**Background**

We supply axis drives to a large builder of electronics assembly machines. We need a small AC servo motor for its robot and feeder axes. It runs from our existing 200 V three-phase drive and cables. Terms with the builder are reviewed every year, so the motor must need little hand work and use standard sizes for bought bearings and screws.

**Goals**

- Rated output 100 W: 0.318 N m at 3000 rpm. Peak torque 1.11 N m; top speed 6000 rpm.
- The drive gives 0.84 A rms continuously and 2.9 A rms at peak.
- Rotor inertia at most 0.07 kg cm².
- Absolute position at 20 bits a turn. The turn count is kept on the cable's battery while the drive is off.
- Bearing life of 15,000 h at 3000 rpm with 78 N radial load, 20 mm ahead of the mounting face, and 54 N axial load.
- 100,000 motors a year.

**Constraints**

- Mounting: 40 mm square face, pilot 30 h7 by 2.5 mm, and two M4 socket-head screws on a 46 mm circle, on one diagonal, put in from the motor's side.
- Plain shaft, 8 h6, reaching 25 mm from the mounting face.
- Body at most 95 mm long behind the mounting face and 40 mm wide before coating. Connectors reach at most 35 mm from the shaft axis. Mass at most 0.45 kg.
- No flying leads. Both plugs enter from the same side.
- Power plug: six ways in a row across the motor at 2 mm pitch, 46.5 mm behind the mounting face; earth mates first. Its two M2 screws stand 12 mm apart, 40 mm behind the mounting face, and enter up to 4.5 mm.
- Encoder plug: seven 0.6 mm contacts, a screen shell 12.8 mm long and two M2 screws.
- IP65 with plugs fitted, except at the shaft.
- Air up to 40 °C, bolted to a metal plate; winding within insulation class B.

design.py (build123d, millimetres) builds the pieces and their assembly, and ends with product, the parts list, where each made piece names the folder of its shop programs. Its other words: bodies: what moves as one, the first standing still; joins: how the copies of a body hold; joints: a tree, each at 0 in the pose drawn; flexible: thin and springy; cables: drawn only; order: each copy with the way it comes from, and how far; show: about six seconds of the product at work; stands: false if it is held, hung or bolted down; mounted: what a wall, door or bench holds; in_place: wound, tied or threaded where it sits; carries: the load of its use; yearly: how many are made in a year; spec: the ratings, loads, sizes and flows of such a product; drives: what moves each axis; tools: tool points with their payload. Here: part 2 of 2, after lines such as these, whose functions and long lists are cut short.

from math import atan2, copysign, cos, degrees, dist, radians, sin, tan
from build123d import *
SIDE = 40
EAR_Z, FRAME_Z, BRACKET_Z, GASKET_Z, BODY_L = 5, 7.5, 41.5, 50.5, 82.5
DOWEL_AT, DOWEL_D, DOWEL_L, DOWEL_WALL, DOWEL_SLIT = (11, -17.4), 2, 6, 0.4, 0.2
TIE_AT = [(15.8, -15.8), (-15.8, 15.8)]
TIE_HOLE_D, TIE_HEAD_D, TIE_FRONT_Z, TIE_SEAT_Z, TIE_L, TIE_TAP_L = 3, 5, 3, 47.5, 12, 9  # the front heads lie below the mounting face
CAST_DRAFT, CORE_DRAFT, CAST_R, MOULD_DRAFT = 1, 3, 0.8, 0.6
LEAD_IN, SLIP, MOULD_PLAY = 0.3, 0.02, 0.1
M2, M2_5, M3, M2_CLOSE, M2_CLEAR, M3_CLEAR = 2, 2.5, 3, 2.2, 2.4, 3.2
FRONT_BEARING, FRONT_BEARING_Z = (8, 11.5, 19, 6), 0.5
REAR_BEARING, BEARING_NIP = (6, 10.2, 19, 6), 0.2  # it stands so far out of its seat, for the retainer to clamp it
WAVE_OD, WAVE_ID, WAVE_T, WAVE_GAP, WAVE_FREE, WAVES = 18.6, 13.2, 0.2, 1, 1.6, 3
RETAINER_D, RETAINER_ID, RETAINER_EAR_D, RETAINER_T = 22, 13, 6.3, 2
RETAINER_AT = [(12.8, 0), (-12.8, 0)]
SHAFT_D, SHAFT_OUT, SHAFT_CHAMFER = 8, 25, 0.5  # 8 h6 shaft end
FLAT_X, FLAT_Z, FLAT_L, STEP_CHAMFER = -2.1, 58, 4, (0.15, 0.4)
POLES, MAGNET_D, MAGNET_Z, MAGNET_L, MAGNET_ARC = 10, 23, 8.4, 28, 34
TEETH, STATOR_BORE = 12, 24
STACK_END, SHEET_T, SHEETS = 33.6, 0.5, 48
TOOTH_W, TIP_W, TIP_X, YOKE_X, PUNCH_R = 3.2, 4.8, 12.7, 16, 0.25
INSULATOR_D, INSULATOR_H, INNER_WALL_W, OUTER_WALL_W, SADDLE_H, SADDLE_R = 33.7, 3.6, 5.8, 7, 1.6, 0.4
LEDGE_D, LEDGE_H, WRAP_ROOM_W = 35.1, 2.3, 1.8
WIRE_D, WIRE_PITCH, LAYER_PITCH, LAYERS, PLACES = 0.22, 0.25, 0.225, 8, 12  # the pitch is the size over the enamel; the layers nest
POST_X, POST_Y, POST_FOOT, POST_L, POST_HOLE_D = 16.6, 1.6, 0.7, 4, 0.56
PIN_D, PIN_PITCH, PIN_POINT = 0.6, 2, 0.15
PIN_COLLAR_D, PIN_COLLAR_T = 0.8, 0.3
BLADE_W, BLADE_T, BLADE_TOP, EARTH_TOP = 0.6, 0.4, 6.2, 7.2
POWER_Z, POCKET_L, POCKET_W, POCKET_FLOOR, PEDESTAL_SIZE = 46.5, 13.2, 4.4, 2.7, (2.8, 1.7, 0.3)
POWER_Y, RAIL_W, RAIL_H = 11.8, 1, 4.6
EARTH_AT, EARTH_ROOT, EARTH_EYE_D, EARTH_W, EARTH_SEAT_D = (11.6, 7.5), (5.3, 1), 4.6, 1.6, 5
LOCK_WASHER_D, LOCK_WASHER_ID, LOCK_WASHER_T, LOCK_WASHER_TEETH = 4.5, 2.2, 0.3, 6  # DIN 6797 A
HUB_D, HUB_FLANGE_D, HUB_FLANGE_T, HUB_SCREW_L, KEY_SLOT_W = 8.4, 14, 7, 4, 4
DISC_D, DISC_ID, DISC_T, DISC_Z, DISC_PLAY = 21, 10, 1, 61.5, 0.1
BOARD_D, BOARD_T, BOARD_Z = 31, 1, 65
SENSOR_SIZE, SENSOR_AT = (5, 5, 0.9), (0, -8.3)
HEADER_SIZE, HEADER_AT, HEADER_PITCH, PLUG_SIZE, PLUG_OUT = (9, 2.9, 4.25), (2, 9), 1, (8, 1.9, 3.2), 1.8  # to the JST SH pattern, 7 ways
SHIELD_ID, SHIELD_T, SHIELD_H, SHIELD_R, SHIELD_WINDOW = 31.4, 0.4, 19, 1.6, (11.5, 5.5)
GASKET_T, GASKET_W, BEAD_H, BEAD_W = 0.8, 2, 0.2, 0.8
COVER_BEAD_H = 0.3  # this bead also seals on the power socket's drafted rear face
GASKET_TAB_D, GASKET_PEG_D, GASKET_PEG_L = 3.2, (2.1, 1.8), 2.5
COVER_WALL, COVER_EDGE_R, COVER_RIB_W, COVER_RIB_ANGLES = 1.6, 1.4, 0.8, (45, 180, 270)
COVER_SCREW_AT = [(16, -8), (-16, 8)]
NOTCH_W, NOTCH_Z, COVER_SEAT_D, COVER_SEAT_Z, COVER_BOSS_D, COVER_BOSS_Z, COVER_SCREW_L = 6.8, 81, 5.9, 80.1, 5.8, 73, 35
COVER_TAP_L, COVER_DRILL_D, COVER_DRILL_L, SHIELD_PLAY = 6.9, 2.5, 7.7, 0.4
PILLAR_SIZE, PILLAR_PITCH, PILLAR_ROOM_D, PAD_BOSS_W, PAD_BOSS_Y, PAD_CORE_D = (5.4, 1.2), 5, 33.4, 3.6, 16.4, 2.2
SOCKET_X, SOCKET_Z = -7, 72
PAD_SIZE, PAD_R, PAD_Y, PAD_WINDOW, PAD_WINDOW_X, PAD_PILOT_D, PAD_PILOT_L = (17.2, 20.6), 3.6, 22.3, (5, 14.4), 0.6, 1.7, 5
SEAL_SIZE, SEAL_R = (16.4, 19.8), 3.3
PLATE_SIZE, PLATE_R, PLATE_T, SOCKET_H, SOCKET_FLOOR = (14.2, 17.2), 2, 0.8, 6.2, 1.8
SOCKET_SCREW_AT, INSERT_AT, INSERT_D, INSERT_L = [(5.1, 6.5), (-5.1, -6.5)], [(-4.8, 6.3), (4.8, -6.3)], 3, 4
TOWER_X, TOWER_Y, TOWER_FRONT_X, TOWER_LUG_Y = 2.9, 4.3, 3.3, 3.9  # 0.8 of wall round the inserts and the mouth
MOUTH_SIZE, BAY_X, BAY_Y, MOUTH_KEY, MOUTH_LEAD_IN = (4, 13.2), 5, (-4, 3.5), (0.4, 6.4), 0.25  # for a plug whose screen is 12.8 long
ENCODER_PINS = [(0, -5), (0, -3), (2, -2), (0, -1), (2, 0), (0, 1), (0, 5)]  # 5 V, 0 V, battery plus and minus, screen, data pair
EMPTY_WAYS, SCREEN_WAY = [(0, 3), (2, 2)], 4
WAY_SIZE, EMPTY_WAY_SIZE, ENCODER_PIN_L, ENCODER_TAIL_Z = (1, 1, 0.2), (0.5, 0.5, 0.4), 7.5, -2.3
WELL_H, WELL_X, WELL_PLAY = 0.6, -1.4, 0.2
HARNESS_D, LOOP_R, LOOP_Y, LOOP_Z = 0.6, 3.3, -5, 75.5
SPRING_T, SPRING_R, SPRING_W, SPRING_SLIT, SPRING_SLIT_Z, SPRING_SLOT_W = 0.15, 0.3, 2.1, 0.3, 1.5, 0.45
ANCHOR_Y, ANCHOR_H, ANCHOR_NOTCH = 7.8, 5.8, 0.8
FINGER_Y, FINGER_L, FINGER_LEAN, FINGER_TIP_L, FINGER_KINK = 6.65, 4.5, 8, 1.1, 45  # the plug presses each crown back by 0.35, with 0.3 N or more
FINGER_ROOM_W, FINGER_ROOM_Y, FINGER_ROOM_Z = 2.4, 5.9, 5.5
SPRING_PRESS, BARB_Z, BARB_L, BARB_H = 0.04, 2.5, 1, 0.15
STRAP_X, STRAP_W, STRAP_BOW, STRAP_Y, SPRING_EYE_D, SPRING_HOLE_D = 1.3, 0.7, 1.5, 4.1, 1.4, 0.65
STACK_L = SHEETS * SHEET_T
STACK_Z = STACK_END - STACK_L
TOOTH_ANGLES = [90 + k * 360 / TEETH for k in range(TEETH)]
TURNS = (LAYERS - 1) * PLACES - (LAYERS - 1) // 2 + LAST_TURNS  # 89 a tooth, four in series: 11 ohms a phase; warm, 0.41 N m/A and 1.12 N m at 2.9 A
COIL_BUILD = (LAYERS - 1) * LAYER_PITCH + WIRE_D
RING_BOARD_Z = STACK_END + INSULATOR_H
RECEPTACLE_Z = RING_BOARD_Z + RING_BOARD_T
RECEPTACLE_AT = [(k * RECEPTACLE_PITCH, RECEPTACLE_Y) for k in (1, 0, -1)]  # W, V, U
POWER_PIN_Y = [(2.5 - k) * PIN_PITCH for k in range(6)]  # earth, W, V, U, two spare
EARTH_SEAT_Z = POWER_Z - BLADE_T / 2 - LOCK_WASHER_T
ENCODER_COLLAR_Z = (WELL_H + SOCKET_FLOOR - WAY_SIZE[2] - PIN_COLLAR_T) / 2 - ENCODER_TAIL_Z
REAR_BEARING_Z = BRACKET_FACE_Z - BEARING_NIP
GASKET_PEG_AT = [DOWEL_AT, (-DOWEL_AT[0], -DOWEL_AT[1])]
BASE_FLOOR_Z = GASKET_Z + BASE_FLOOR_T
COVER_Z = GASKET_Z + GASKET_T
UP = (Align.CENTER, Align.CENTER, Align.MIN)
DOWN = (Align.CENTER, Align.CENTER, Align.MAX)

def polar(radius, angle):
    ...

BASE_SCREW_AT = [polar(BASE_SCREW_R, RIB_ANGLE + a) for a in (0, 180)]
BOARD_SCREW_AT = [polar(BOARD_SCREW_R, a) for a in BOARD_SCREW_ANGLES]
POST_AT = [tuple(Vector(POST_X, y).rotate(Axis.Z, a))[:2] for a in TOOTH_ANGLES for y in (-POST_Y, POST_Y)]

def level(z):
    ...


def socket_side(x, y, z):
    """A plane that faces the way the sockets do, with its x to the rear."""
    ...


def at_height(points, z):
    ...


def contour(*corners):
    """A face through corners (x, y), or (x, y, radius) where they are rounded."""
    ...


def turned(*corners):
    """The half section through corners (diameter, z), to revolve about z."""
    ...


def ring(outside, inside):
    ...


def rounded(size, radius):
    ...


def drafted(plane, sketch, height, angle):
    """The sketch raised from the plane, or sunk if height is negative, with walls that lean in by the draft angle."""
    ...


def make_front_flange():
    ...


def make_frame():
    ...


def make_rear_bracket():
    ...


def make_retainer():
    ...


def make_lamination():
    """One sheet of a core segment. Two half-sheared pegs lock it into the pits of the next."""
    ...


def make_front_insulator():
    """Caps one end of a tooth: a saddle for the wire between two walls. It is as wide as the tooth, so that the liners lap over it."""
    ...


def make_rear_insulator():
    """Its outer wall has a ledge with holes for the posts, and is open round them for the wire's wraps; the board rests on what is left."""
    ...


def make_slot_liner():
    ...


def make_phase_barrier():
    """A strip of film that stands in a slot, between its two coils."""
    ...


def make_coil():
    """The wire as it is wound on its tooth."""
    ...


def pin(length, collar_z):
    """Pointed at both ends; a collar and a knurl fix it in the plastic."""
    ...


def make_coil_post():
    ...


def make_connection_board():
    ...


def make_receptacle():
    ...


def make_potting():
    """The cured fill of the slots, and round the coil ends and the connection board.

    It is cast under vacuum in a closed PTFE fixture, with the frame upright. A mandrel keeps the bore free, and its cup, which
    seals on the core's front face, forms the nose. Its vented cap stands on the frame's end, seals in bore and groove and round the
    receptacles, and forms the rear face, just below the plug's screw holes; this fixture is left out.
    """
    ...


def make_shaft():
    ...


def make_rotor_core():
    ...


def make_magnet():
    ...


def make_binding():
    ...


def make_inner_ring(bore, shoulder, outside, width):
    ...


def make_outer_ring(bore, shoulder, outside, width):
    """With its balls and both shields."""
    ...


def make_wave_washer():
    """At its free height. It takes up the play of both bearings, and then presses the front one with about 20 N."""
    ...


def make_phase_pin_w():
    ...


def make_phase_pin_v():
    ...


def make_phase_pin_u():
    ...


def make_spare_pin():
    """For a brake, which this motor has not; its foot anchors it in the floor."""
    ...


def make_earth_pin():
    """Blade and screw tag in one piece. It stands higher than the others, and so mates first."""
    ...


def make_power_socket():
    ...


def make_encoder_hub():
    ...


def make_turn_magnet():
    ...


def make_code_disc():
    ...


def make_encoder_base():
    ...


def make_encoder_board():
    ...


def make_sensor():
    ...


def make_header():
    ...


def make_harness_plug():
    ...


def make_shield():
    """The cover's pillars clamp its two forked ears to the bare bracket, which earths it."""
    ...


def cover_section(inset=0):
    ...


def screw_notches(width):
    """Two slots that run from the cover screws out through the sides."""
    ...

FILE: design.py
def make_cover_gasket():
    with BuildPart() as gasket:
        with BuildSketch():
            add(cover_section())
            add(cover_section(GASKET_W), mode=Mode.SUBTRACT)
            with Locations(*GASKET_PEG_AT):
                Circle(GASKET_TAB_D / 2)
        extrude(amount=GASKET_T)
        with Locations(*GASKET_PEG_AT):  # two pegs stick in the bracket, and keep it in place while the cover is off
            Cone(GASKET_PEG_D[1] / 2, GASKET_PEG_D[0] / 2, GASKET_PEG_L, align=DOWN)
        with BuildSketch(level(GASKET_T)):  # the cover presses this bead flat
            add(cover_section((COVER_WALL - BEAD_W) / 2))
            add(cover_section((COVER_WALL + BEAD_W) / 2), mode=Mode.SUBTRACT)
        extrude(amount=COVER_BEAD_H)
    return gasket.part


def cover_pillars():
    """A rib on either side of each cover screw. It stands on the shield's ear, bears the screw's force and sets the gasket's squeeze."""
    with BuildSketch() as pillars:
        with PolarLocations(0, 2):
            with Locations((SIDE / 2 - 1, COVER_SCREW_AT[0][1])):
                with GridLocations(0, PILLAR_PITCH, 1, 2):
                    Rectangle(*PILLAR_SIZE, align=(Align.MAX, Align.CENTER))
        Circle(PILLAR_ROOM_D / 2, mode=Mode.SUBTRACT)
    return pillars.sketch


def cover_room():
    """The cover's inside, less its bosses, its pillars and the ribs that guide it over the shield."""
    ceiling = BODY_L - COVER_WALL
    with BuildPart() as room:
        add(drafted(level(COVER_Z), cover_section(COVER_WALL), ceiling - COVER_Z, MOULD_DRAFT))
        fillet(room.edges().group_by(Axis.Z)[-1], COVER_WALL / 4)
        add(drafted(level(ceiling), screw_notches(NOTCH_W + 2 * COVER_WALL), COVER_SEAT_Z - BODY_L, CORE_DRAFT), mode=Mode.SUBTRACT)
        add(drafted(level(ceiling), screw_notches(COVER_BOSS_D), COVER_BOSS_Z - ceiling, MOULD_DRAFT), mode=Mode.SUBTRACT)
        with BuildSketch(mode=Mode.PRIVATE) as ribs:
            with Locations(*[Rot(0, 0, a) * Pos(SHIELD_ID / 2 + SHIELD_T + SHIELD_PLAY, 0) for a in COVER_RIB_ANGLES]):
                Rectangle(SIDE / 8, COVER_RIB_W, align=(Align.MIN, Align.CENTER))
        # two bosses keep the socket screws' holes blind
        boss = rounded((PAD_BOSS_W, SIDE - 2 * PAD_BOSS_Y), 0.5)
        for z, sketch in ((COVER_Z, ribs.sketch), (COVER_Z, cover_pillars()),
                          *[(SOCKET_Z + x - PAD_BOSS_W / 2, Pos(SOCKET_X + y, SIDE / 2) * boss) for x, y in SOCKET_SCREW_AT]):
            add(drafted(level(z), sketch, ceiling - z, -MOULD_DRAFT), mode=Mode.SUBTRACT)
    return room.part


def make_encoder_cover():
    pad = socket_side(SOCKET_X, PAD_Y, SOCKET_Z)
    with BuildPart() as cover:
        add(drafted(level(COVER_Z), cover_section(), BODY_L - COVER_Z, MOULD_DRAFT))
        fillet(cover.edges().group_by(Axis.Z)[-1], COVER_EDGE_R)
        add(drafted(level(BODY_L), screw_notches(NOTCH_W), NOTCH_Z - BODY_L, CORE_DRAFT), mode=Mode.SUBTRACT)
        add(drafted(pad, rounded(PAD_SIZE, PAD_R), SIDE / 2 - 1 - PAD_Y, -CORE_DRAFT))
        add(cover_room(), mode=Mode.SUBTRACT)
        add(drafted(pad, Pos(PAD_WINDOW_X, 0) * rounded(PAD_WINDOW, 1), PAD_BOSS_Y - 1 - PAD_Y, MOULD_DRAFT), mode=Mode.SUBTRACT)
        extrude(level(GASKET_Z + SHIELD_T) * (cover_pillars() & cover_section(GASKET_W + 3 * MOULD_PLAY)), GASKET_T - SHIELD_T)
        with Locations(*[pad.location * Pos(x, y) for x, y in SOCKET_SCREW_AT]):
            Hole(PAD_PILOT_D / 2, PAD_PILOT_L)
        with Locations(*[pad.location * Pos(x, -y) for x, y in SOCKET_SCREW_AT]):  # the other two corners are cored out
            Hole(PAD_CORE_D / 2, PAD_Y - SIDE / 2)
        with BuildSketch(mode=Mode.PRIVATE) as holes:
            with Locations(*COVER_SCREW_AT):
                Circle(M3_CLEAR / 2)
        add(drafted(level(COVER_BOSS_Z), holes.sketch, COVER_SEAT_Z - COVER_BOSS_Z, -MOULD_DRAFT), mode=Mode.SUBTRACT)
        with Locations(*at_height(COVER_SCREW_AT, NOTCH_Z)):
            Hole(COVER_SEAT_D / 2, NOTCH_Z - COVER_SEAT_Z)
    return cover.part


def make_socket_gasket():
    with BuildPart() as gasket:
        extrude(rounded(SEAL_SIZE, SEAL_R), GASKET_T)
        fillet(gasket.edges().group_by(Axis.Z)[-1], 0.4)
        with BuildSketch(level(GASKET_T)):  # the socket presses these beads flat, round its rim and its screws
            RectangleRounded(*PLATE_SIZE, PLATE_R)
            offset(amount=-BEAD_W / 2, mode=Mode.SUBTRACT)
            with Locations(*SOCKET_SCREW_AT):
                Circle(M2 / 2 + BEAD_W)
        extrude(amount=BEAD_H)
        extrude(Pos(PAD_WINDOW_X, 0) * rounded(PAD_WINDOW, 1), GASKET_T, mode=Mode.SUBTRACT)
        with Locations(*SOCKET_SCREW_AT):
            Hole(M2_CLOSE / 2)
    return gasket.part


def well_outline():
    """The well under the socket's floor, round the spring's feet and its strap."""
    x, y = STRAP_X + STRAP_W + WELL_PLAY, STRAP_Y + STRAP_W - WELL_PLAY
    half = [(WELL_X, ANCHOR_Y, 0.2), (x, ANCHOR_Y, 0.2), (x, y), (x + STRAP_BOW, y - STRAP_BOW)]
    return contour(*half, *[(c[0], -c[1], *c[2:]) for c in half[::-1]])


def spring_rooms():
    """What is cored from below: the well, and in each end wall room for the fingers to give way and a channel that grips the anchor."""
    channel = ANCHOR_Y - SPRING_SLOT_W
    with BuildPart() as rooms:
        extrude(well_outline(), WELL_H)
        with PolarLocations(0, 2):
            with Locations((0, (FINGER_ROOM_Y + channel) / 2)):
                Box(FINGER_ROOM_W, channel - FINGER_ROOM_Y, FINGER_ROOM_Z, align=UP)
            with Locations((0, channel + SPRING_SLOT_W / 2)):
                Box(SPRING_W - SPRING_PRESS, SPRING_SLOT_W, BARB_Z - MOULD_PLAY, align=UP)
    return rooms.part


def make_encoder_pin():
    return pin(ENCODER_PIN_L, ENCODER_COLLAR_Z)


def encoder_contacts():
    return [Pos(x, y, ENCODER_TAIL_Z) * make_encoder_pin() for x, y in ENCODER_PINS]


def encoder_housing():
    """The encoder socket without the rooms of its pins."""
    x, y = PLATE_SIZE[0] / 2, PLATE_SIZE[1] / 2
    mx, my = MOUTH_SIZE[0] / 2, MOUTH_SIZE[1] / 2
    key_x, key_y = MOUTH_KEY[0] - mx, MOUTH_KEY[1] / 2
    with BuildPart() as socket:
        extrude(rounded(PLATE_SIZE, PLATE_R), PLATE_T)
        # the tower keeps clear of both screw heads, and has a lug for each insert
        add(drafted(level(PLATE_T), contour(
            (-x, y, PLATE_R), (TOWER_X, y, 0.2), (TOWER_X, TOWER_Y, 1.6), (x, TOWER_Y, 0.2), (x, -y, PLATE_R), (-TOWER_X, -y, 0.2),
            (-TOWER_X, -TOWER_Y - 1.1, 1), (-TOWER_FRONT_X, -TOWER_Y, 0.5), (-TOWER_FRONT_X, TOWER_LUG_Y, 0.2), (-x, TOWER_LUG_Y, 0.2)),
            SOCKET_H - PLATE_T, MOULD_DRAFT))
        # keyed, T-shaped mouth
        add(drafted(level(SOCKET_H), contour(
            (-mx, my), (mx, my), (mx, BAY_Y[1]), (BAY_X, BAY_Y[1]), (BAY_X, BAY_Y[0]), (mx, BAY_Y[0]), (mx, -my), (-mx, -my),
            (-mx, -key_y - MOUTH_KEY[0]), (key_x, -key_y), (key_x, key_y), (-mx, key_y + MOUTH_KEY[0])),
            SOCKET_FLOOR - SOCKET_H, MOULD_DRAFT), mode=Mode.SUBTRACT)
        chamfer(socket.faces().sort_by(Axis.Z)[-1].inner_wires().edges(), MOUTH_LEAD_IN)
        with Locations(*SOCKET_SCREW_AT):
            Hole(M2_CLOSE / 2)
        with Locations(*at_height(INSERT_AT, SOCKET_H)):
            Hole(INSERT_D / 2, INSERT_L + 0.6)
        for ways, size in ((ENCODER_PINS + EMPTY_WAYS, WAY_SIZE), (EMPTY_WAYS, EMPTY_WAY_SIZE)):  # the empty ways are blind
            with Locations(*at_height(ways, SOCKET_FLOOR)):
                Box(*size, align=DOWN, mode=Mode.SUBTRACT)
        add(spring_rooms(), mode=Mode.SUBTRACT)
        with PolarLocations(0, 2):  # the anchors' barbs catch on the floors of these slots
            with Locations((0, ANCHOR_Y - SPRING_SLOT_W / 2, BARB_Z - MOULD_PLAY)):
                Box(SPRING_W + 2 * BARB_H + MOULD_PLAY, SPRING_SLOT_W, SOCKET_H, align=UP, mode=Mode.SUBTRACT)
    return socket.part


def make_encoder_socket():
    with BuildPart() as socket:
        add(encoder_housing())
        add(encoder_contacts(), mode=Mode.SUBTRACT)
    return socket.part


def spring_foot():
    """From and to which y the foot of a screen spring lies flat, between the bends of its fingers and its anchor."""
    outer = SPRING_R + SPRING_T
    return FINGER_Y + outer * tan(radians(45 - FINGER_LEAN / 2)), ANCHOR_Y - outer


def spring_strap():
    """The strap that joins both feet, round the pins, with an eye on the screen pin."""
    (inner, outer), x, eye = spring_foot(), STRAP_X, ENCODER_PINS[SCREEN_WAY]
    knee = STRAP_Y + STRAP_W * tan(radians(22.5))
    with BuildSketch() as strap:
        add(contour((0, inner), (x, inner), (x, STRAP_Y), (x + STRAP_BOW, STRAP_Y - STRAP_BOW), (x + STRAP_BOW, 0), (x + STRAP_BOW + STRAP_W, 0),
                    (x + STRAP_BOW + STRAP_W, knee - STRAP_BOW), (x + STRAP_W, knee), (x + STRAP_W, outer, 0.3), (0, outer)))
        mirror(about=Plane.XZ)
        with Locations(eye):
            Circle(SPRING_EYE_D / 2)
            Rectangle(SPRING_EYE_D, SPRING_EYE_D, align=(Align.MIN, Align.CENTER))
            Circle(SPRING_HOLE_D / 2, mode=Mode.SUBTRACT)
    return strap.sketch


def make_screen_spring():
    """At each end a U of strip: a barbed anchor, and two fingers that lean into the mouth and turn their tips back behind its wall."""
    t, r, w = SPRING_T, SPRING_R, SPRING_W / 2
    crown = Vector(FINGER_Y, 0) + Vector(polar(FINGER_L, 90 + FINGER_LEAN))
    tip = crown + Vector(polar(FINGER_TIP_L, 90 + FINGER_LEAN - FINGER_KINK))
    crown_back = crown + Vector(polar(t / cos(radians(FINGER_KINK / 2)), FINGER_LEAN - FINGER_KINK / 2))
    tip_back = tip + Vector(polar(t, FINGER_LEAN - FINGER_KINK))
    with BuildPart() as spring:
        extrude(Plane.YZ * contour(
            (ANCHOR_Y, ANCHOR_H), (ANCHOR_Y, 0, r + t), (FINGER_Y, 0, r + t), (crown.X, crown.Y, r + t), (tip.X, tip.Y), (tip_back.X, tip_back.Y),
            (crown_back.X, crown_back.Y, r), (FINGER_Y + t * tan(radians(45 - FINGER_LEAN / 2)), t, r), (ANCHOR_Y - t, t, r),
            (ANCHOR_Y - t, ANCHOR_H)), w, both=True)
        with Locations((0, crown.X, SPRING_SLIT_Z), (0, ANCHOR_Y, ANCHOR_H - ANCHOR_NOTCH)):
            Box(SPRING_SLIT, 2 * FINGER_TIP_L, ANCHOR_H, align=UP, mode=Mode.SUBTRACT)
        extrude(Plane.XZ.offset(-ANCHOR_Y) * contour((-w - BARB_H, BARB_Z), (w + BARB_H, BARB_Z), (w, BARB_Z + BARB_L), (-w, BARB_Z + BARB_L)), t)
        mirror(about=Plane.XZ)
        extrude(spring_strap(), t)
    return spring.part


def make_socket_seal():
    """Fills the well, and so closes the springs' rooms toward the encoder."""
    with BuildPart() as seal:
        extrude(well_outline(), WELL_H)
        add([make_screen_spring(), *encoder_contacts()], mode=Mode.SUBTRACT)
    return seal.part


# ---------------------------------------------------------------- standard parts

def shank(d, length, point):
    return [(0, -length), (d - 2 * point, -length), (d, point - length), (d, 0)]


def make_cap_screw(d, length, head, key):
    with BuildPart() as screw:
        revolve(turned(*shank(d, length, 0.12 * d), (head, 0), (head, 0.9 * d), (head - 0.2 * d, d), (0, d)), Axis.Z)
        with BuildSketch(level(d)):
            RegularPolygon(key / 2, 6, major_radius=False)
        extrude(amount=-0.55 * d, mode=Mode.SUBTRACT)
    return screw.part


def make_set_screw(d, length, key):
    with BuildPart() as screw:
        revolve(turned(*shank(d, length, 0.12 * d), (0, 0)), Axis.Z)
        with BuildSketch():
            RegularPolygon(key / 2, 6, major_radius=False)
        extrude(amount=-length / 2, mode=Mode.SUBTRACT)
    return screw.part


def make_pan_screw(d, length, head, height, washer=None, pointed=False):
    """With a cross recess; washer: (diameter, thickness) of a captive one."""
    seat = [(washer[0], 0), washer, (head, washer[1])] if washer else [(head, 0)]
    top = height + seat[-1][1]
    tip = [(0, -length), (0.2 * d, -length), (d, 0.8 * d - length), (d, 0)] if pointed else shank(d, length, 0.12 * d)
    with BuildPart() as screw:
        revolve(turned(*tip, *seat, (head, top, 0.58 * height), (0, top)), Axis.Z)
        for plane in (Plane.XZ, Plane.YZ):
            extrude(plane * contour((-0.3 * head, top), (0.3 * head, top), (0.1 * head, top - 0.7 * height), (-0.1 * head, top - 0.7 * height)),
                    0.07 * head, both=True, mode=Mode.SUBTRACT)
    return screw.part


def make_lock_washer():
    """With its teeth pressed flat."""
    with BuildPart() as washer:
        extrude(ring(LOCK_WASHER_D, LOCK_WASHER_ID), LOCK_WASHER_T)
        with PolarLocations(LOCK_WASHER_D / 2, LOCK_WASHER_TEETH):
            Hole(LOCK_WASHER_D / 8)
    return washer.part


def make_insert():
    with BuildPart() as insert:
        extrude(ring(INSERT_D, M2), -INSERT_L)
        chamfer(insert.edges().group_by(Axis.Z)[-1].sort_by(SortBy.RADIUS)[0], 0.15)
    return insert.part


def make_spring_pin():
    """As it sits in its holes; free, it is 2.3 across."""
    with BuildPart() as dowel:
        extrude(ring(DOWEL_D, DOWEL_D - 2 * DOWEL_WALL), DOWEL_L / 2, both=True)
        chamfer(dowel.edges().filter_by(GeomType.CIRCLE).group_by(SortBy.RADIUS)[-1], DOWEL_WALL / 2)
        Box(DOWEL_D, DOWEL_SLIT, DOWEL_L, align=(Align.MIN, Align.CENTER, Align.CENTER), mode=Mode.SUBTRACT)
    return dowel.part


# ---------------------------------------------------------------- assembly

MOTOR = Plane((0, 0, SIDE / 2), x_dir=(0, 0, 1), z_dir=(1, 0, 0)).location
POWER = MOTOR * socket_side(0, POWER_Y, POWER_Z).location
SOCKET = MOTOR * socket_side(SOCKET_X, PAD_Y + GASKET_T, SOCKET_Z).location
TOOTH_PLACES = [MOTOR * Rot(0, 0, a) for a in TOOTH_ANGLES]
MAGNET_PLACES = [MOTOR * Pos(0, 0, MAGNET_Z) * Rot(0, 0, k * 360 / POLES) for k in range(POLES)]
HEADER_Z = BOARD_Z + BOARD_T
RETAINER_Z = REAR_BEARING_Z - RETAINER_T

if __name__ == "__main__":
    lamination, slot_liner, phase_barrier, coil = make_lamination(), make_slot_liner(), make_phase_barrier(), make_coil()
    front_insulator, rear_insulator, coil_post, receptacle = make_front_insulator(), make_rear_insulator(), make_coil_post(), make_receptacle()
    magnet, spare_pin, encoder_pin, insert, spring_pin = make_magnet(), make_spare_pin(), make_encoder_pin(), make_insert(), make_spring_pin()
    tie_screw, base_screw, retainer_screw = make_cap_screw(M2_5, TIE_L, 4.5, 2), make_cap_screw(M2, 6, 3.8, 1.5), make_pan_screw(M2, 6, 4, 1.6)
    cover_screw, board_screw = make_pan_screw(M3, COVER_SCREW_L, 5.5, 2), make_pan_screw(2.2, 6.5, 4.2, 1.8, pointed=True)
    socket_screw = make_pan_screw(M2, 6, 3.5, 1.4, washer=(4.3, 0.4))
    assembly = Compound(children=[
        MOTOR * make_frame(),  # Frame-1
        MOTOR * make_front_flange(),  # Front flange-1
        MOTOR * make_rear_bracket(),  # Rear bracket-1
        *[MOTOR * Pos(*DOWEL_AT, z) * spring_pin for z in (FRAME_Z, BRACKET_Z)],  # Spring pin
        *[MOTOR * Pos(x, y, z) * Rot(a, 0, 0) * tie_screw for z, a in ((TIE_SEAT_Z, 0), (TIE_FRONT_Z, 180)) for x, y in TIE_AT],  # Tie screw
        *[place * Pos(0, 0, STACK_Z + k * SHEET_T) * lamination for place in TOOTH_PLACES for k in range(SHEETS)],  # Lamination

        *[place * Pos(0, 0, STACK_Z) * Rot(180, 0, 0) * front_insulator for place in TOOTH_PLACES],  # Front insulator
        *[place * Pos(0, 0, STACK_END) * rear_insulator for place in TOOTH_PLACES],  # Rear insulator
        *[place * Pos(0, 0, STACK_Z + STACK_L / 2) * Rot(a, 0, 0) * slot_liner for place in TOOTH_PLACES for a in (0, 180)],  # Slot liner
        *[place * Pos(0, 0, STACK_Z + STACK_L / 2) * Rot(0, 0, 180 / TEETH) * phase_barrier for place in TOOTH_PLACES],  # Phase barrier
        *[place * Pos(0, 0, STACK_Z + STACK_L / 2) * coil for place in TOOTH_PLACES],  # Coil
        *[MOTOR * Pos(x, y, STACK_END + POST_FOOT) * coil_post for x, y in POST_AT],  # Coil post
        MOTOR * Pos(0, 0, RING_BOARD_Z) * make_connection_board(),  # Connection board-1
        *[MOTOR * Pos(x, y, RECEPTACLE_Z) * receptacle for x, y in RECEPTACLE_AT],  # Receptacle
        MOTOR * make_potting(),  # Potting-1
        MOTOR * make_shaft(),  # Shaft-1
        MOTOR * Pos(0, 0, MAGNET_Z) * make_rotor_core(),  # Rotor core-1
        *[place * magnet for place in MAGNET_PLACES],  # Magnet
        MOTOR * Pos(0, 0, MAGNET_Z) * make_binding(),  # Binding-1
        MOTOR * Pos(0, 0, FRONT_BEARING_Z) * make_inner_ring(*FRONT_BEARING),  # Front inner ring-1
        MOTOR * Pos(0, 0, FRONT_BEARING_Z) * make_outer_ring(*FRONT_BEARING),  # Front outer ring-1
        MOTOR * Pos(0, 0, REAR_BEARING_Z) * make_inner_ring(*REAR_BEARING),  # Rear inner ring-1
        MOTOR * Pos(0, 0, REAR_BEARING_Z) * make_outer_ring(*REAR_BEARING),  # Rear outer ring-1
        MOTOR * Pos(0, 0, FRONT_BEARING_Z - WAVE_GAP) * make_wave_washer(),  # Wave washer-1
        MOTOR * Pos(0, 0, RETAINER_Z) * make_retainer(),  # Retainer-1
        *[MOTOR * Pos(x, y, RETAINER_Z) * Rot(180, 0, 0) * retainer_screw for x, y in RETAINER_AT],  # Retainer screw
        POWER * make_power_socket(),  # Power socket-1
        POWER * make_earth_pin(),  # Earth pin-1
        POWER * make_phase_pin_w(),  # Phase pin W-1
        POWER * make_phase_pin_v(),  # Phase pin V-1
        POWER * make_phase_pin_u(),  # Phase pin U-1
        *[POWER * Pos(0, y) * spare_pin for y in POWER_PIN_Y[4:]],  # Spare pin
        MOTOR * Pos(*EARTH_AT, EARTH_SEAT_Z) * make_lock_washer(),  # Earth lock washer-1
        MOTOR * Pos(*EARTH_AT, POWER_Z + BLADE_T / 2) * make_pan_screw(M2, 4, 4, 1.6),  # Earth screw-1
        MOTOR * make_encoder_base(),  # Encoder base-1
        *[MOTOR * Pos(x, y, BASE_FLOOR_Z) * base_screw for x, y in BASE_SCREW_AT],  # Base screw
        MOTOR * make_encoder_hub(),  # Encoder hub-1
        MOTOR * Pos(0, 0, DISC_Z) * make_code_disc(),  # Code disc-1
        MOTOR * Pos(0, 0, DISC_Z + DISC_T) * make_turn_magnet(),  # Turn magnet-1
        MOTOR * Pos(FLAT_X - HUB_SCREW_L, 0, FLAT_Z) * Rot(0, -90, 0) * make_set_screw(M3, HUB_SCREW_L, 1.5),  # Hub screw-1
        MOTOR * Pos(0, 0, BOARD_Z) * make_encoder_board(),  # Encoder board-1
        MOTOR * Pos(*SENSOR_AT, BOARD_Z) * make_sensor(),  # Optical sensor-1
        MOTOR * Pos(*HEADER_AT, HEADER_Z) * make_header(),  # Header-1
        MOTOR * Pos(*HEADER_AT, HEADER_Z + HEADER_SIZE[2]) * make_harness_plug(),  # Harness plug-1
        *[MOTOR * Pos(x, y, HEADER_Z) * board_screw for x, y in BOARD_SCREW_AT],  # Board screw
        MOTOR * Pos(0, 0, GASKET_Z) * make_shield(),  # Shield-1
        MOTOR * Pos(0, 0, GASKET_Z) * make_cover_gasket(),  # Cover gasket-1
        MOTOR * make_encoder_cover(),  # Encoder cover-1
        *[MOTOR * Pos(x, y, COVER_SEAT_Z) * cover_screw for x, y in COVER_SCREW_AT],  # Cover screw
        SOCKET * Pos(0, 0, -GASKET_T) * make_socket_gasket(),  # Socket gasket-1
        SOCKET * make_encoder_socket(),  # Encoder socket-1
        *[SOCKET * Pos(x, y, ENCODER_TAIL_Z) * encoder_pin for x, y in ENCODER_PINS],  # Encoder pin
        SOCKET * make_screen_spring(),  # Screen spring-1
        SOCKET * make_socket_seal(),  # Socket seal-1
        *[SOCKET * Pos(x, y, SOCKET_H) * insert for x, y in INSERT_AT],  # Insert
        *[SOCKET * Pos(x, y, PLATE_T) * socket_screw for x, y in SOCKET_SCREW_AT],  # Socket screw
    ])


def copies(name, count, first=1):
    return [f"{name}-{first + k}" for k in range(count)]


def point(place, *at):
    return list((place * Pos(*at)).position)


def way(place, *direction):
    return list((place * Pos(*direction)).position - place.position)


def put(names, direction, travel):
    return {"put": [names] if isinstance(names, str) else names, "from": direction, "travel": travel}


FRONT, REAR, OUTSIDE, INSIDE = way(MOTOR, 0, 0, -1), way(MOTOR, 0, 0, 1), way(MOTOR, 0, 1, 0), way(MOTOR, 0, -1, 0)


def tooth_copies(k):
    return (copies("Lamination", SHEETS, k * SHEETS + 1), [f"{end} insulator-{k + 1}" for end in ("Front", "Rear")], copies("Slot liner", 2, 2 * k + 1),
            copies("Coil post", 2, 2 * k + 1), f"Coil-{k + 1}")


def tooth_joins(k):
    sheets, insulators, liners, posts, winding = tooth_copies(k)
    return [*[[a, b, "press"] for a, b in zip(sheets, sheets[1:])],  # by their interlocks
            *[[post, insulators[1], "press"] for post in posts],
            *[[post, "Connection board-1", "solder"] for post in posts],
            *[[name, "Potting-1", "glue"] for name in (sheets[0], sheets[-1], *insulators, *liners, winding, f"Phase barrier-{k + 1}")]]


def tooth_group(k):
    sheets, insulators, liners, posts, winding = tooth_copies(k)
    return {"group": f"tooth {k + 1}", "steps": [
        {"put": sheets[:1]}, *[put(sheet, REAR, 2) for sheet in sheets[1:]],
        put(insulators[0], FRONT, 5), put(insulators[1], REAR, 5), put(posts, REAR, 5),
        put(liners[0], way(TOOTH_PLACES[k], 0, 1, 0), 6), put(liners[1], way(TOOTH_PLACES[k], 0, -1, 0), 6),
        {"put": [winding], "in_place": "wound"}]}


def wire(d, finish, *stations):
    """A lead through stations (place, point, direction)."""
    return {"d": d, "finish": finish, "through": [["stator", point(place, *at), way(place, *to)] for place, at, to in stations]}


def coil_leads(place):
    """Both ends of a coil's wire, led over the insulator's ledge to their posts, where each is wrapped three times and soldered."""
    coil_z, post_z = STACK_END + SADDLE_H + COIL_BUILD, STACK_END + (LEDGE_H + PIN_COLLAR_T + INSULATOR_H) / 2
    return [wire(WIRE_D, "copper", (place, (YOKE_X - 0.8, y * 0.7, coil_z), (1, 0, 0.1)), (place, (POST_X - PIN_D / 2, y, post_z), (1, 0.3 * y, 0)))
            for y in (-POST_Y, POST_Y)]


def harness_lead(k, colour):
    """From the plug, in a loop over the shield, and through the cover's window to a pin's tail. The loop lets the cover lie beside the motor."""
    start, end = HEADER_AT[0] + (k - (len(ENCODER_PINS) - 1) / 2) * HEADER_PITCH, SOCKET_X + ENCODER_PINS[k][1]
    lane = SOCKET_X + (k - len(ENCODER_PINS) + 2) * HEADER_PITCH
    return wire(HARNESS_D, f"{colour} plastic", (MOTOR, (start, HEADER_AT[1], HEADER_Z + HEADER_SIZE[2] + PLUG_OUT), (0, 0, 1)),
                (MOTOR, (start, HEADER_AT[1] - 2 * LOOP_R, LOOP_Z + LOOP_R), (0, -1, 0)),
                (MOTOR, ((start + lane) / 2, LOOP_Y - LOOP_R, LOOP_Z), (-0.5, 0, -1)),
                (MOTOR, (lane, LOOP_Y + LOOP_R, LOOP_Z - LOOP_R), (0, 1, 0)), (MOTOR, (lane, HEADER_AT[1], LOOP_Z - LOOP_R), (0, 1, 0)),
                (MOTOR, (end, PAD_BOSS_Y, SOCKET_Z + ENCODER_PINS[k][0]), (0, 1, 0)), (SOCKET, (*ENCODER_PINS[k], ENCODER_TAIL_Z), (0, 0, 1)))


POWER_PINS = ["Earth pin-1", *[f"Phase pin {phase}-1" for phase in "WVU"], *copies("Spare pin", 2)]
BLACK_PAINT, BLACK_PLASTIC = "#2b292d paint", "#1e1d21 plastic"

product = {
    "name": "AC servo motor 100 W, 40 mm frame",
    "yearly": 100000,
    "pieces": {
        "Frame": {"folder": "frame", "material": "aluminium 6063-T6", "finish": BLACK_PAINT},
        "Front flange": {"folder": "front_flange", "material": "aluminium A380", "finish": BLACK_PAINT},
        "Rear bracket": {"folder": "rear_bracket", "material": "aluminium A380", "finish": BLACK_PAINT},
        "Retainer": {"folder": "retainer", "material": "structural steel S355", "finish": "zinc steel"},
        # the strip comes annealed, with an insulating film on both faces
        "Lamination": {"folder": "lamination", "material": "electrical steel M400-50A", "finish": "steel"},
        "Front insulator": {"folder": "front_insulator", "material": "PPS-GF40", "finish": "#d9cfb4 plastic"},
        "Rear insulator": {"folder": "rear_insulator", "material": "PPS-GF40", "finish": "#d9cfb4 plastic"},
        "Slot liner": {"folder": "slot_liner", "material": "PET", "finish": "white plastic"},
        "Phase barrier": {"folder": "phase_barrier", "material": "PET", "finish": "white plastic"},
        "Coil post": {"folder": "coil_post", "material": "brass C260", "finish": "tin"},
        "Connection board": {"folder": "connection_board", "material": "FR4", "finish": "green plastic"},
        "Shaft": {"folder": "shaft", "material": "steel C45", "finish": "steel"},
        "Rotor core": {"folder": "rotor_core", "material": "free-cutting steel 11SMnPb30", "finish": "steel"},
        "Power socket": {"folder": "power_socket", "material": "PBT-GF30 V0", "finish": "#2b292d plastic"},
        "Earth pin": {"folder": "earth_pin", "material": "brass C260", "finish": "gold"},
        "Phase pin W": {"folder": "phase_pin_w", "material": "brass C260", "finish": "gold"},
        "Phase pin V": {"folder": "phase_pin_v", "material": "brass C260", "finish": "gold"},
        "Phase pin U": {"folder": "phase_pin_u", "material": "brass C260", "finish": "gold"},
        "Spare pin": {"folder": "spare_pin", "material": "brass C260", "finish": "gold"},
        "Encoder pin": {"folder": "encoder_pin", "material": "brass C260", "finish": "gold"},
        "Encoder hub": {"folder": "encoder_hub", "material": "aluminium 6061-T6", "finish": "aluminium"},
        "Encoder base": {"folder": "encoder_base", "material": "PPS-GF40", "finish": "#4a4038 plastic"},
        "Encoder board": {"folder": "encoder_board", "material": "FR4", "finish": "green plastic"},
        "Shield": {"folder": "shield", "material": "steel DC01", "finish": "tin"},
        "Cover gasket": {"folder": "cover_gasket", "material": "rubber NBR", "finish": "black rubber"},
        "Encoder cover": {"folder": "encoder_cover", "material": "PBT-GF30 V0", "finish": "#2b292d plastic"},
        "Socket gasket": {"folder": "socket_gasket", "material": "rubber NBR", "finish": "black rubber"},
        "Encoder socket": {"folder": "encoder_socket", "material": "PBT-GF30 V0", "finish": BLACK_PLASTIC},
        "Screen spring": {"folder": "screen_spring", "material": "phosphor bronze", "finish": "tin"},
        # only the wire is bought: the maker winds it
        "Coil": {"bought": f"enamelled copper wire {WIRE_D}, IEC 60317, from the reel ({TURNS} turns are wound on the tooth)", "material": "copper",
                 "finish": "copper", "flexible": True, "grams": 2},
        "Potting": {"bought": "heat-conducting epoxy potting compound, class B", "material": "resin", "finish": "#3b3834 plastic", "grams": 5.5},
        "Receptacle": {"bought": "closed pin receptacle with spring clip and solder tail, 1.4 x 3, 4.5 A", "material": "brass", "finish": "gold",
                       "grams": 0.03},
        "Socket seal": {"bought": "soft polyurethane sealant, free of silicone", "material": "TPU", "finish": "black rubber", "grams": 0.04},
        "Turn magnet": {"bought": "NdFeB disc magnet 6 x 1.5, magnetised across its diameter", "finish": "nickel", "grams": 0.3},
        "Magnet": {"bought": "NdFeB arc magnet N45SH, 23 x 18.6 x 28, 34 degrees", "finish": "nickel", "grams": 2.8},
        "Binding": {"bought": "glass tape 0.08 in epoxy, two layers", "material": "fabric", "finish": "#d8c27a plastic", "grams": 0.6},
        "Front inner ring": {"bought": "BEARING 698"},
        "Front outer ring": {"bought": "BEARING 698"},
        "Rear inner ring": {"bought": "BEARING 626"},
        "Rear outer ring": {"bought": "BEARING 626"},
        "Wave washer": {"bought": f"bearing preload wave washer 13.2 x 18.6 x 0.2, free height {WAVE_FREE}", "material": "spring steel",
                        "finish": "blackened steel", "flexible": True, "grams": 0.15},
        "Code disc": {"bought": "reflective chrome-on-glass code disc 21 x 10 x 1, 512 lines and absolute track", "material": "glass",
                      "finish": "chrome", "grams": 0.7},
        "Optical sensor": {"bought": "reflective absolute encoder chip with LED, 20 bit, 3.3 V, QFN-32, rated to 105 C", "finish": "black plastic", "grams": 0.1},
        "Header": {"bought": "keyed connector, SH pattern, 7 ways, upright, 50 V 1 A, rated to 105 C", "finish": "#e8dfc8 plastic", "grams": 0.2},
        "Harness plug": {"bought": "keyed plug, SH pattern, 7 ways, 50 V 1 A, rated to 105 C", "finish": "white plastic", "grams": 0.1},
        "Tie screw": {"bought": "ISO4762 M2.5x12"},
        "Spring pin": {"bought": "slotted spring pin ISO 8752 2 x 6", "material": "spring steel", "finish": "zinc steel", "grams": 0.09},
        "Retainer screw": {"bought": "ISO7045 M2x6"},
        "Base screw": {"bought": "ISO4762 M2x6"},
        "Earth screw": {"bought": "ISO7045 M2x4"},
        "Earth lock washer": {"bought": "toothed lock washer DIN 6797 A 2.2", "material": "spring steel", "finish": "zinc steel", "grams": 0.03},
        "Board screw": {"bought": "TAPPING 2.2x6.5"},
        "Cover screw": {"bought": "pan head sealing screw M3x35 with captive O-ring", "material": "steel", "finish": "blackened steel", "grams": 2,
                        "threads": [{"male": True, "d": M3, "pitch": 0.5, "from": [0, 0, 0], "to": [0, 0, -COVER_SCREW_L]}]},
        "Hub screw": {"bought": "ISO4026 M3x4"},
        "Socket screw": {"bought": "thread-forming pan head screw 2x6 with captive washer", "material": "steel", "finish": "blackened steel", "grams": 0.3,
                         "threads": [{"male": True, "d": M2, "pitch": -0.6, "from": [0, 0, 0], "to": [0, 0, -6]}]},
        "Insert": {"bought": "INSERT M2x4"},
    },
    "bodies": {"stator": ["Frame-1"],
               "rotor": ["Shaft-1", "Rotor core-1", *copies("Magnet", POLES), "Binding-1", "Front inner ring-1", "Rear inner ring-1",
                         "Encoder hub-1", "Code disc-1", "Turn magnet-1", "Hub screw-1"]},
    # Tie screws take 0.4 N m, the retainer's 0.15, other screws in metal 0.2 and those in plastic 0.1. All in metal are thread-locked,
    #   except the earth screw, which is dry. The frame's joint faces are bare, and a spring pin bonds each joint to earth.
    # A film of anaerobic sealant fills the tool marks of both joints, and is not drawn
    "joins": [
        *[join for k in range(TEETH) for join in tooth_joins(k)],
        ["Potting-1", "Frame-1", "glue"],  # the frame is also shrunk on the ring of segments
        ["Rotor core-1", "Shaft-1", "press"], ["Front inner ring-1", "Shaft-1", "press"], ["Rear inner ring-1", "Shaft-1", "press"],
        *[[name, other, "glue"] for name in copies("Magnet", POLES) for other in ("Rotor core-1", "Binding-1")],
        *[[name, "Connection board-1", "solder"] for name in copies("Receptacle", len(RECEPTACLE_AT))],
        ["Spring pin-1", "Frame-1", "press"], ["Spring pin-1", "Front flange-1", "press"],
        ["Spring pin-2", "Frame-1", "press"], ["Spring pin-2", "Rear bracket-1", "press"],
        ["Code disc-1", "Encoder hub-1", "glue"], ["Turn magnet-1", "Encoder hub-1", "glue"],
        *[["Power socket-1", name, "overmould"] for name in POWER_PINS],
        ["Power socket-1", "Rear bracket-1", "glue"],  # held by its rails, and bedded in sealant, as is its nose
        ["Optical sensor-1", "Encoder board-1", "solder"], ["Header-1", "Encoder board-1", "solder"], ["Harness plug-1", "Header-1", "press"],
        *[["Encoder socket-1", name, "overmould"] for name in copies("Encoder pin", len(ENCODER_PINS))],
        ["Screen spring-1", "Encoder socket-1", "press"], ["Screen spring-1", f"Encoder pin-{SCREEN_WAY + 1}", "solder"],
        ["Socket seal-1", "Encoder socket-1", "glue"],
        *[[name, "Encoder socket-1", "press"] for name in copies("Insert", 2)],  # melted in
    ],
    "joints": [{"name": "shaft", "type": "hinge", "on": "stator", "moves": "rotor", "at": point(MOTOR, 0, 0, FRONT_BEARING_Z), "axis": FRONT}],
    "drives": [{"joint": "shaft", "by": [f"Lamination-{SHEETS // 2}", "Magnet-3"], "rated": 0.318, "peak": 1.11, "speed": 36000, "brake": False}],
    "tools": [{"on": "Shaft-1", "at": point(MOTOR, 0, 0, 5 - SHAFT_OUT), "payload_kg": 7.95}],
    # Power: 200 V three-phase from the drive, 0.84 A rated and 2.9 A peak, by pins U, V and W, which plug into the connection board's
    #   receptacles, and on by its posts to the coils. The earth pin is screwed to the bracket. Torque-off and braking are in the drive.
    #   The order U, V, W turns the shaft forward: anticlockwise, seen from the load.
    # Encoder: 5 V 0.2 A from the drive, through a diode against swapped leads, for line driver (4.7 V) and optical sensor (3.3 V);
    #   3.6 V 10 uA from the cable's battery, for controller and turn counter (2.8 V) while the drive is off. The harness carries supply
    #   pair, battery pair, screen and data pair (RS-485, 4 Mbit/s) from the socket's pins to the board's header. The screen spring is
    #   soldered on the screen pin; the bracket earths the shield. The leads, like all on the board, are rated to 105 C or more.
    "cables": [
        *[lead for place in TOOTH_PLACES for lead in coil_leads(place)],
        *[harness_lead(k, colour) for k, colour in enumerate(("red", "black", "orange", "brown", "grey", "blue", "white"))],
    ],
    "order": [
        *[tooth_group(k) for k in range(TEETH)],
        {"group": "connection board", "steps": [{"put": ["Connection board-1"]}, put(copies("Receptacle", len(RECEPTACLE_AT)), REAR, 3)]},
        # the teeth are closed to a ring on the potting mandrel, which carries them until the resin has cured
        {"group": "wound core", "steps": [{"put": ["@tooth 1"]}, *[put(f"@tooth {k + 1}", FRONT, 34) for k in range(1, TEETH)],
                                          put(copies("Phase barrier", TEETH), FRONT, 34), put("@connection board", REAR, 6)]},
        # the frame is heated, and shrinks tight on the core
        {"put": ["Frame-1"]}, put("@wound core", FRONT, 42), {"put": ["Potting-1"], "in_place": "poured"},
        put("Spring pin-1", FRONT, 8), put("Spring pin-2", REAR, 8),
        {"group": "bracket", "steps": [{"put": ["Rear bracket-1"]}, put(["Rear inner ring-1", "Rear outer ring-1"], FRONT, 14),
                                       put("Retainer-1", FRONT, 18), put(copies("Retainer screw", 2), FRONT, 26)]},
        {"group": "rotor and bracket", "steps": [
            {"put": ["Rotor core-1"]}, put("Shaft-1", FRONT, 56),
            *[put(name, way(place, *polar(1, MAGNET_ARC / 2), 0), 8) for name, place in zip(copies("Magnet", POLES), MAGNET_PLACES)],
            {"put": ["Binding-1"], "in_place": "wound"},
            # the bracket is pressed on by its bearing's inner ring, with a sleeve through the register
            put(["Front inner ring-1", "Front outer ring-1"], FRONT, 33), put("@bracket", REAR, 38)]},
        put("@rotor and bracket", REAR, 70),
        put("Wave washer-1", FRONT, 80), put("Front flange-1", FRONT, 95), put(copies("Tie screw", 2), REAR, 100),
        put(copies("Tie screw", 2, 3), FRONT, 120),
        {"group": "power socket", "steps": [{"put": POWER_PINS}, put("Power socket-1", OUTSIDE, 10)]},  # it is moulded round them
        put("Earth lock washer-1", REAR, 108), put("@power socket", REAR, 120), put("Earth screw-1", REAR, 129),
        put("Encoder base-1", REAR, 132), put(copies("Base screw", 2), REAR, 152),
        put("Encoder hub-1", REAR, 154), put("Hub screw-1", way(MOTOR, -1, 0, 0), 16), put("Code disc-1", REAR, 160), put("Turn magnet-1", REAR, 163),
        {"group": "encoder board", "steps": [{"put": ["Encoder board-1"]}, put("Optical sensor-1", FRONT, 4), put("Header-1", REAR, 4)]},
        put("@encoder board", REAR, 168), put(copies("Board screw", 3), REAR, 178), put("Shield-1", REAR, 198),
        put("Harness plug-1", REAR, 208),  # it hangs on the cover by its leads
        {"group": "encoder socket", "steps": [
            {"put": copies("Encoder pin", len(ENCODER_PINS))}, put("Encoder socket-1", OUTSIDE, 8),  # it is moulded round them
            put(copies("Insert", 2), OUTSIDE, 6), put("Screen spring-1", INSIDE, 9), {"put": ["Socket seal-1"], "in_place": "poured"}]},
        {"group": "cover", "steps": [{"put": ["Encoder cover-1"]}, put("Socket gasket-1", OUTSIDE, 4), put("@encoder socket", OUTSIDE, 12),
                                     put(copies("Socket screw", 2), OUTSIDE, 26)]},
        put("Cover gasket-1", REAR, 228), put("@cover", REAR, 234), put(copies("Cover screw", 2), REAR, 272),
    ],
    "show": [{"move": {"shaft": 90}, "seconds": 0.8}, {"move": {"shaft": 180}, "seconds": 0.8}, {"move": {"shaft": -180}, "seconds": 1.4},
             {"move": {"shaft": 1440}, "seconds": 3, "steady": True}],
    "carries": [{"on": ["Shaft-1"], "newtons": 78}, {"on": ["Shaft-1"], "newtons": 54, "way": REAR}],
    "stands": False,
    "mounted": ["Front flange-1"],
    "spec": {"grams": 400, "size": [BODY_L + SHAFT_OUT, None, SIDE], "volts": 200, "watts": 100,
             "mates": [["Front flange-1", "PCD 46"]], "loads": [{"joint": "shaft", "newton_metres": 1.11}]},
}
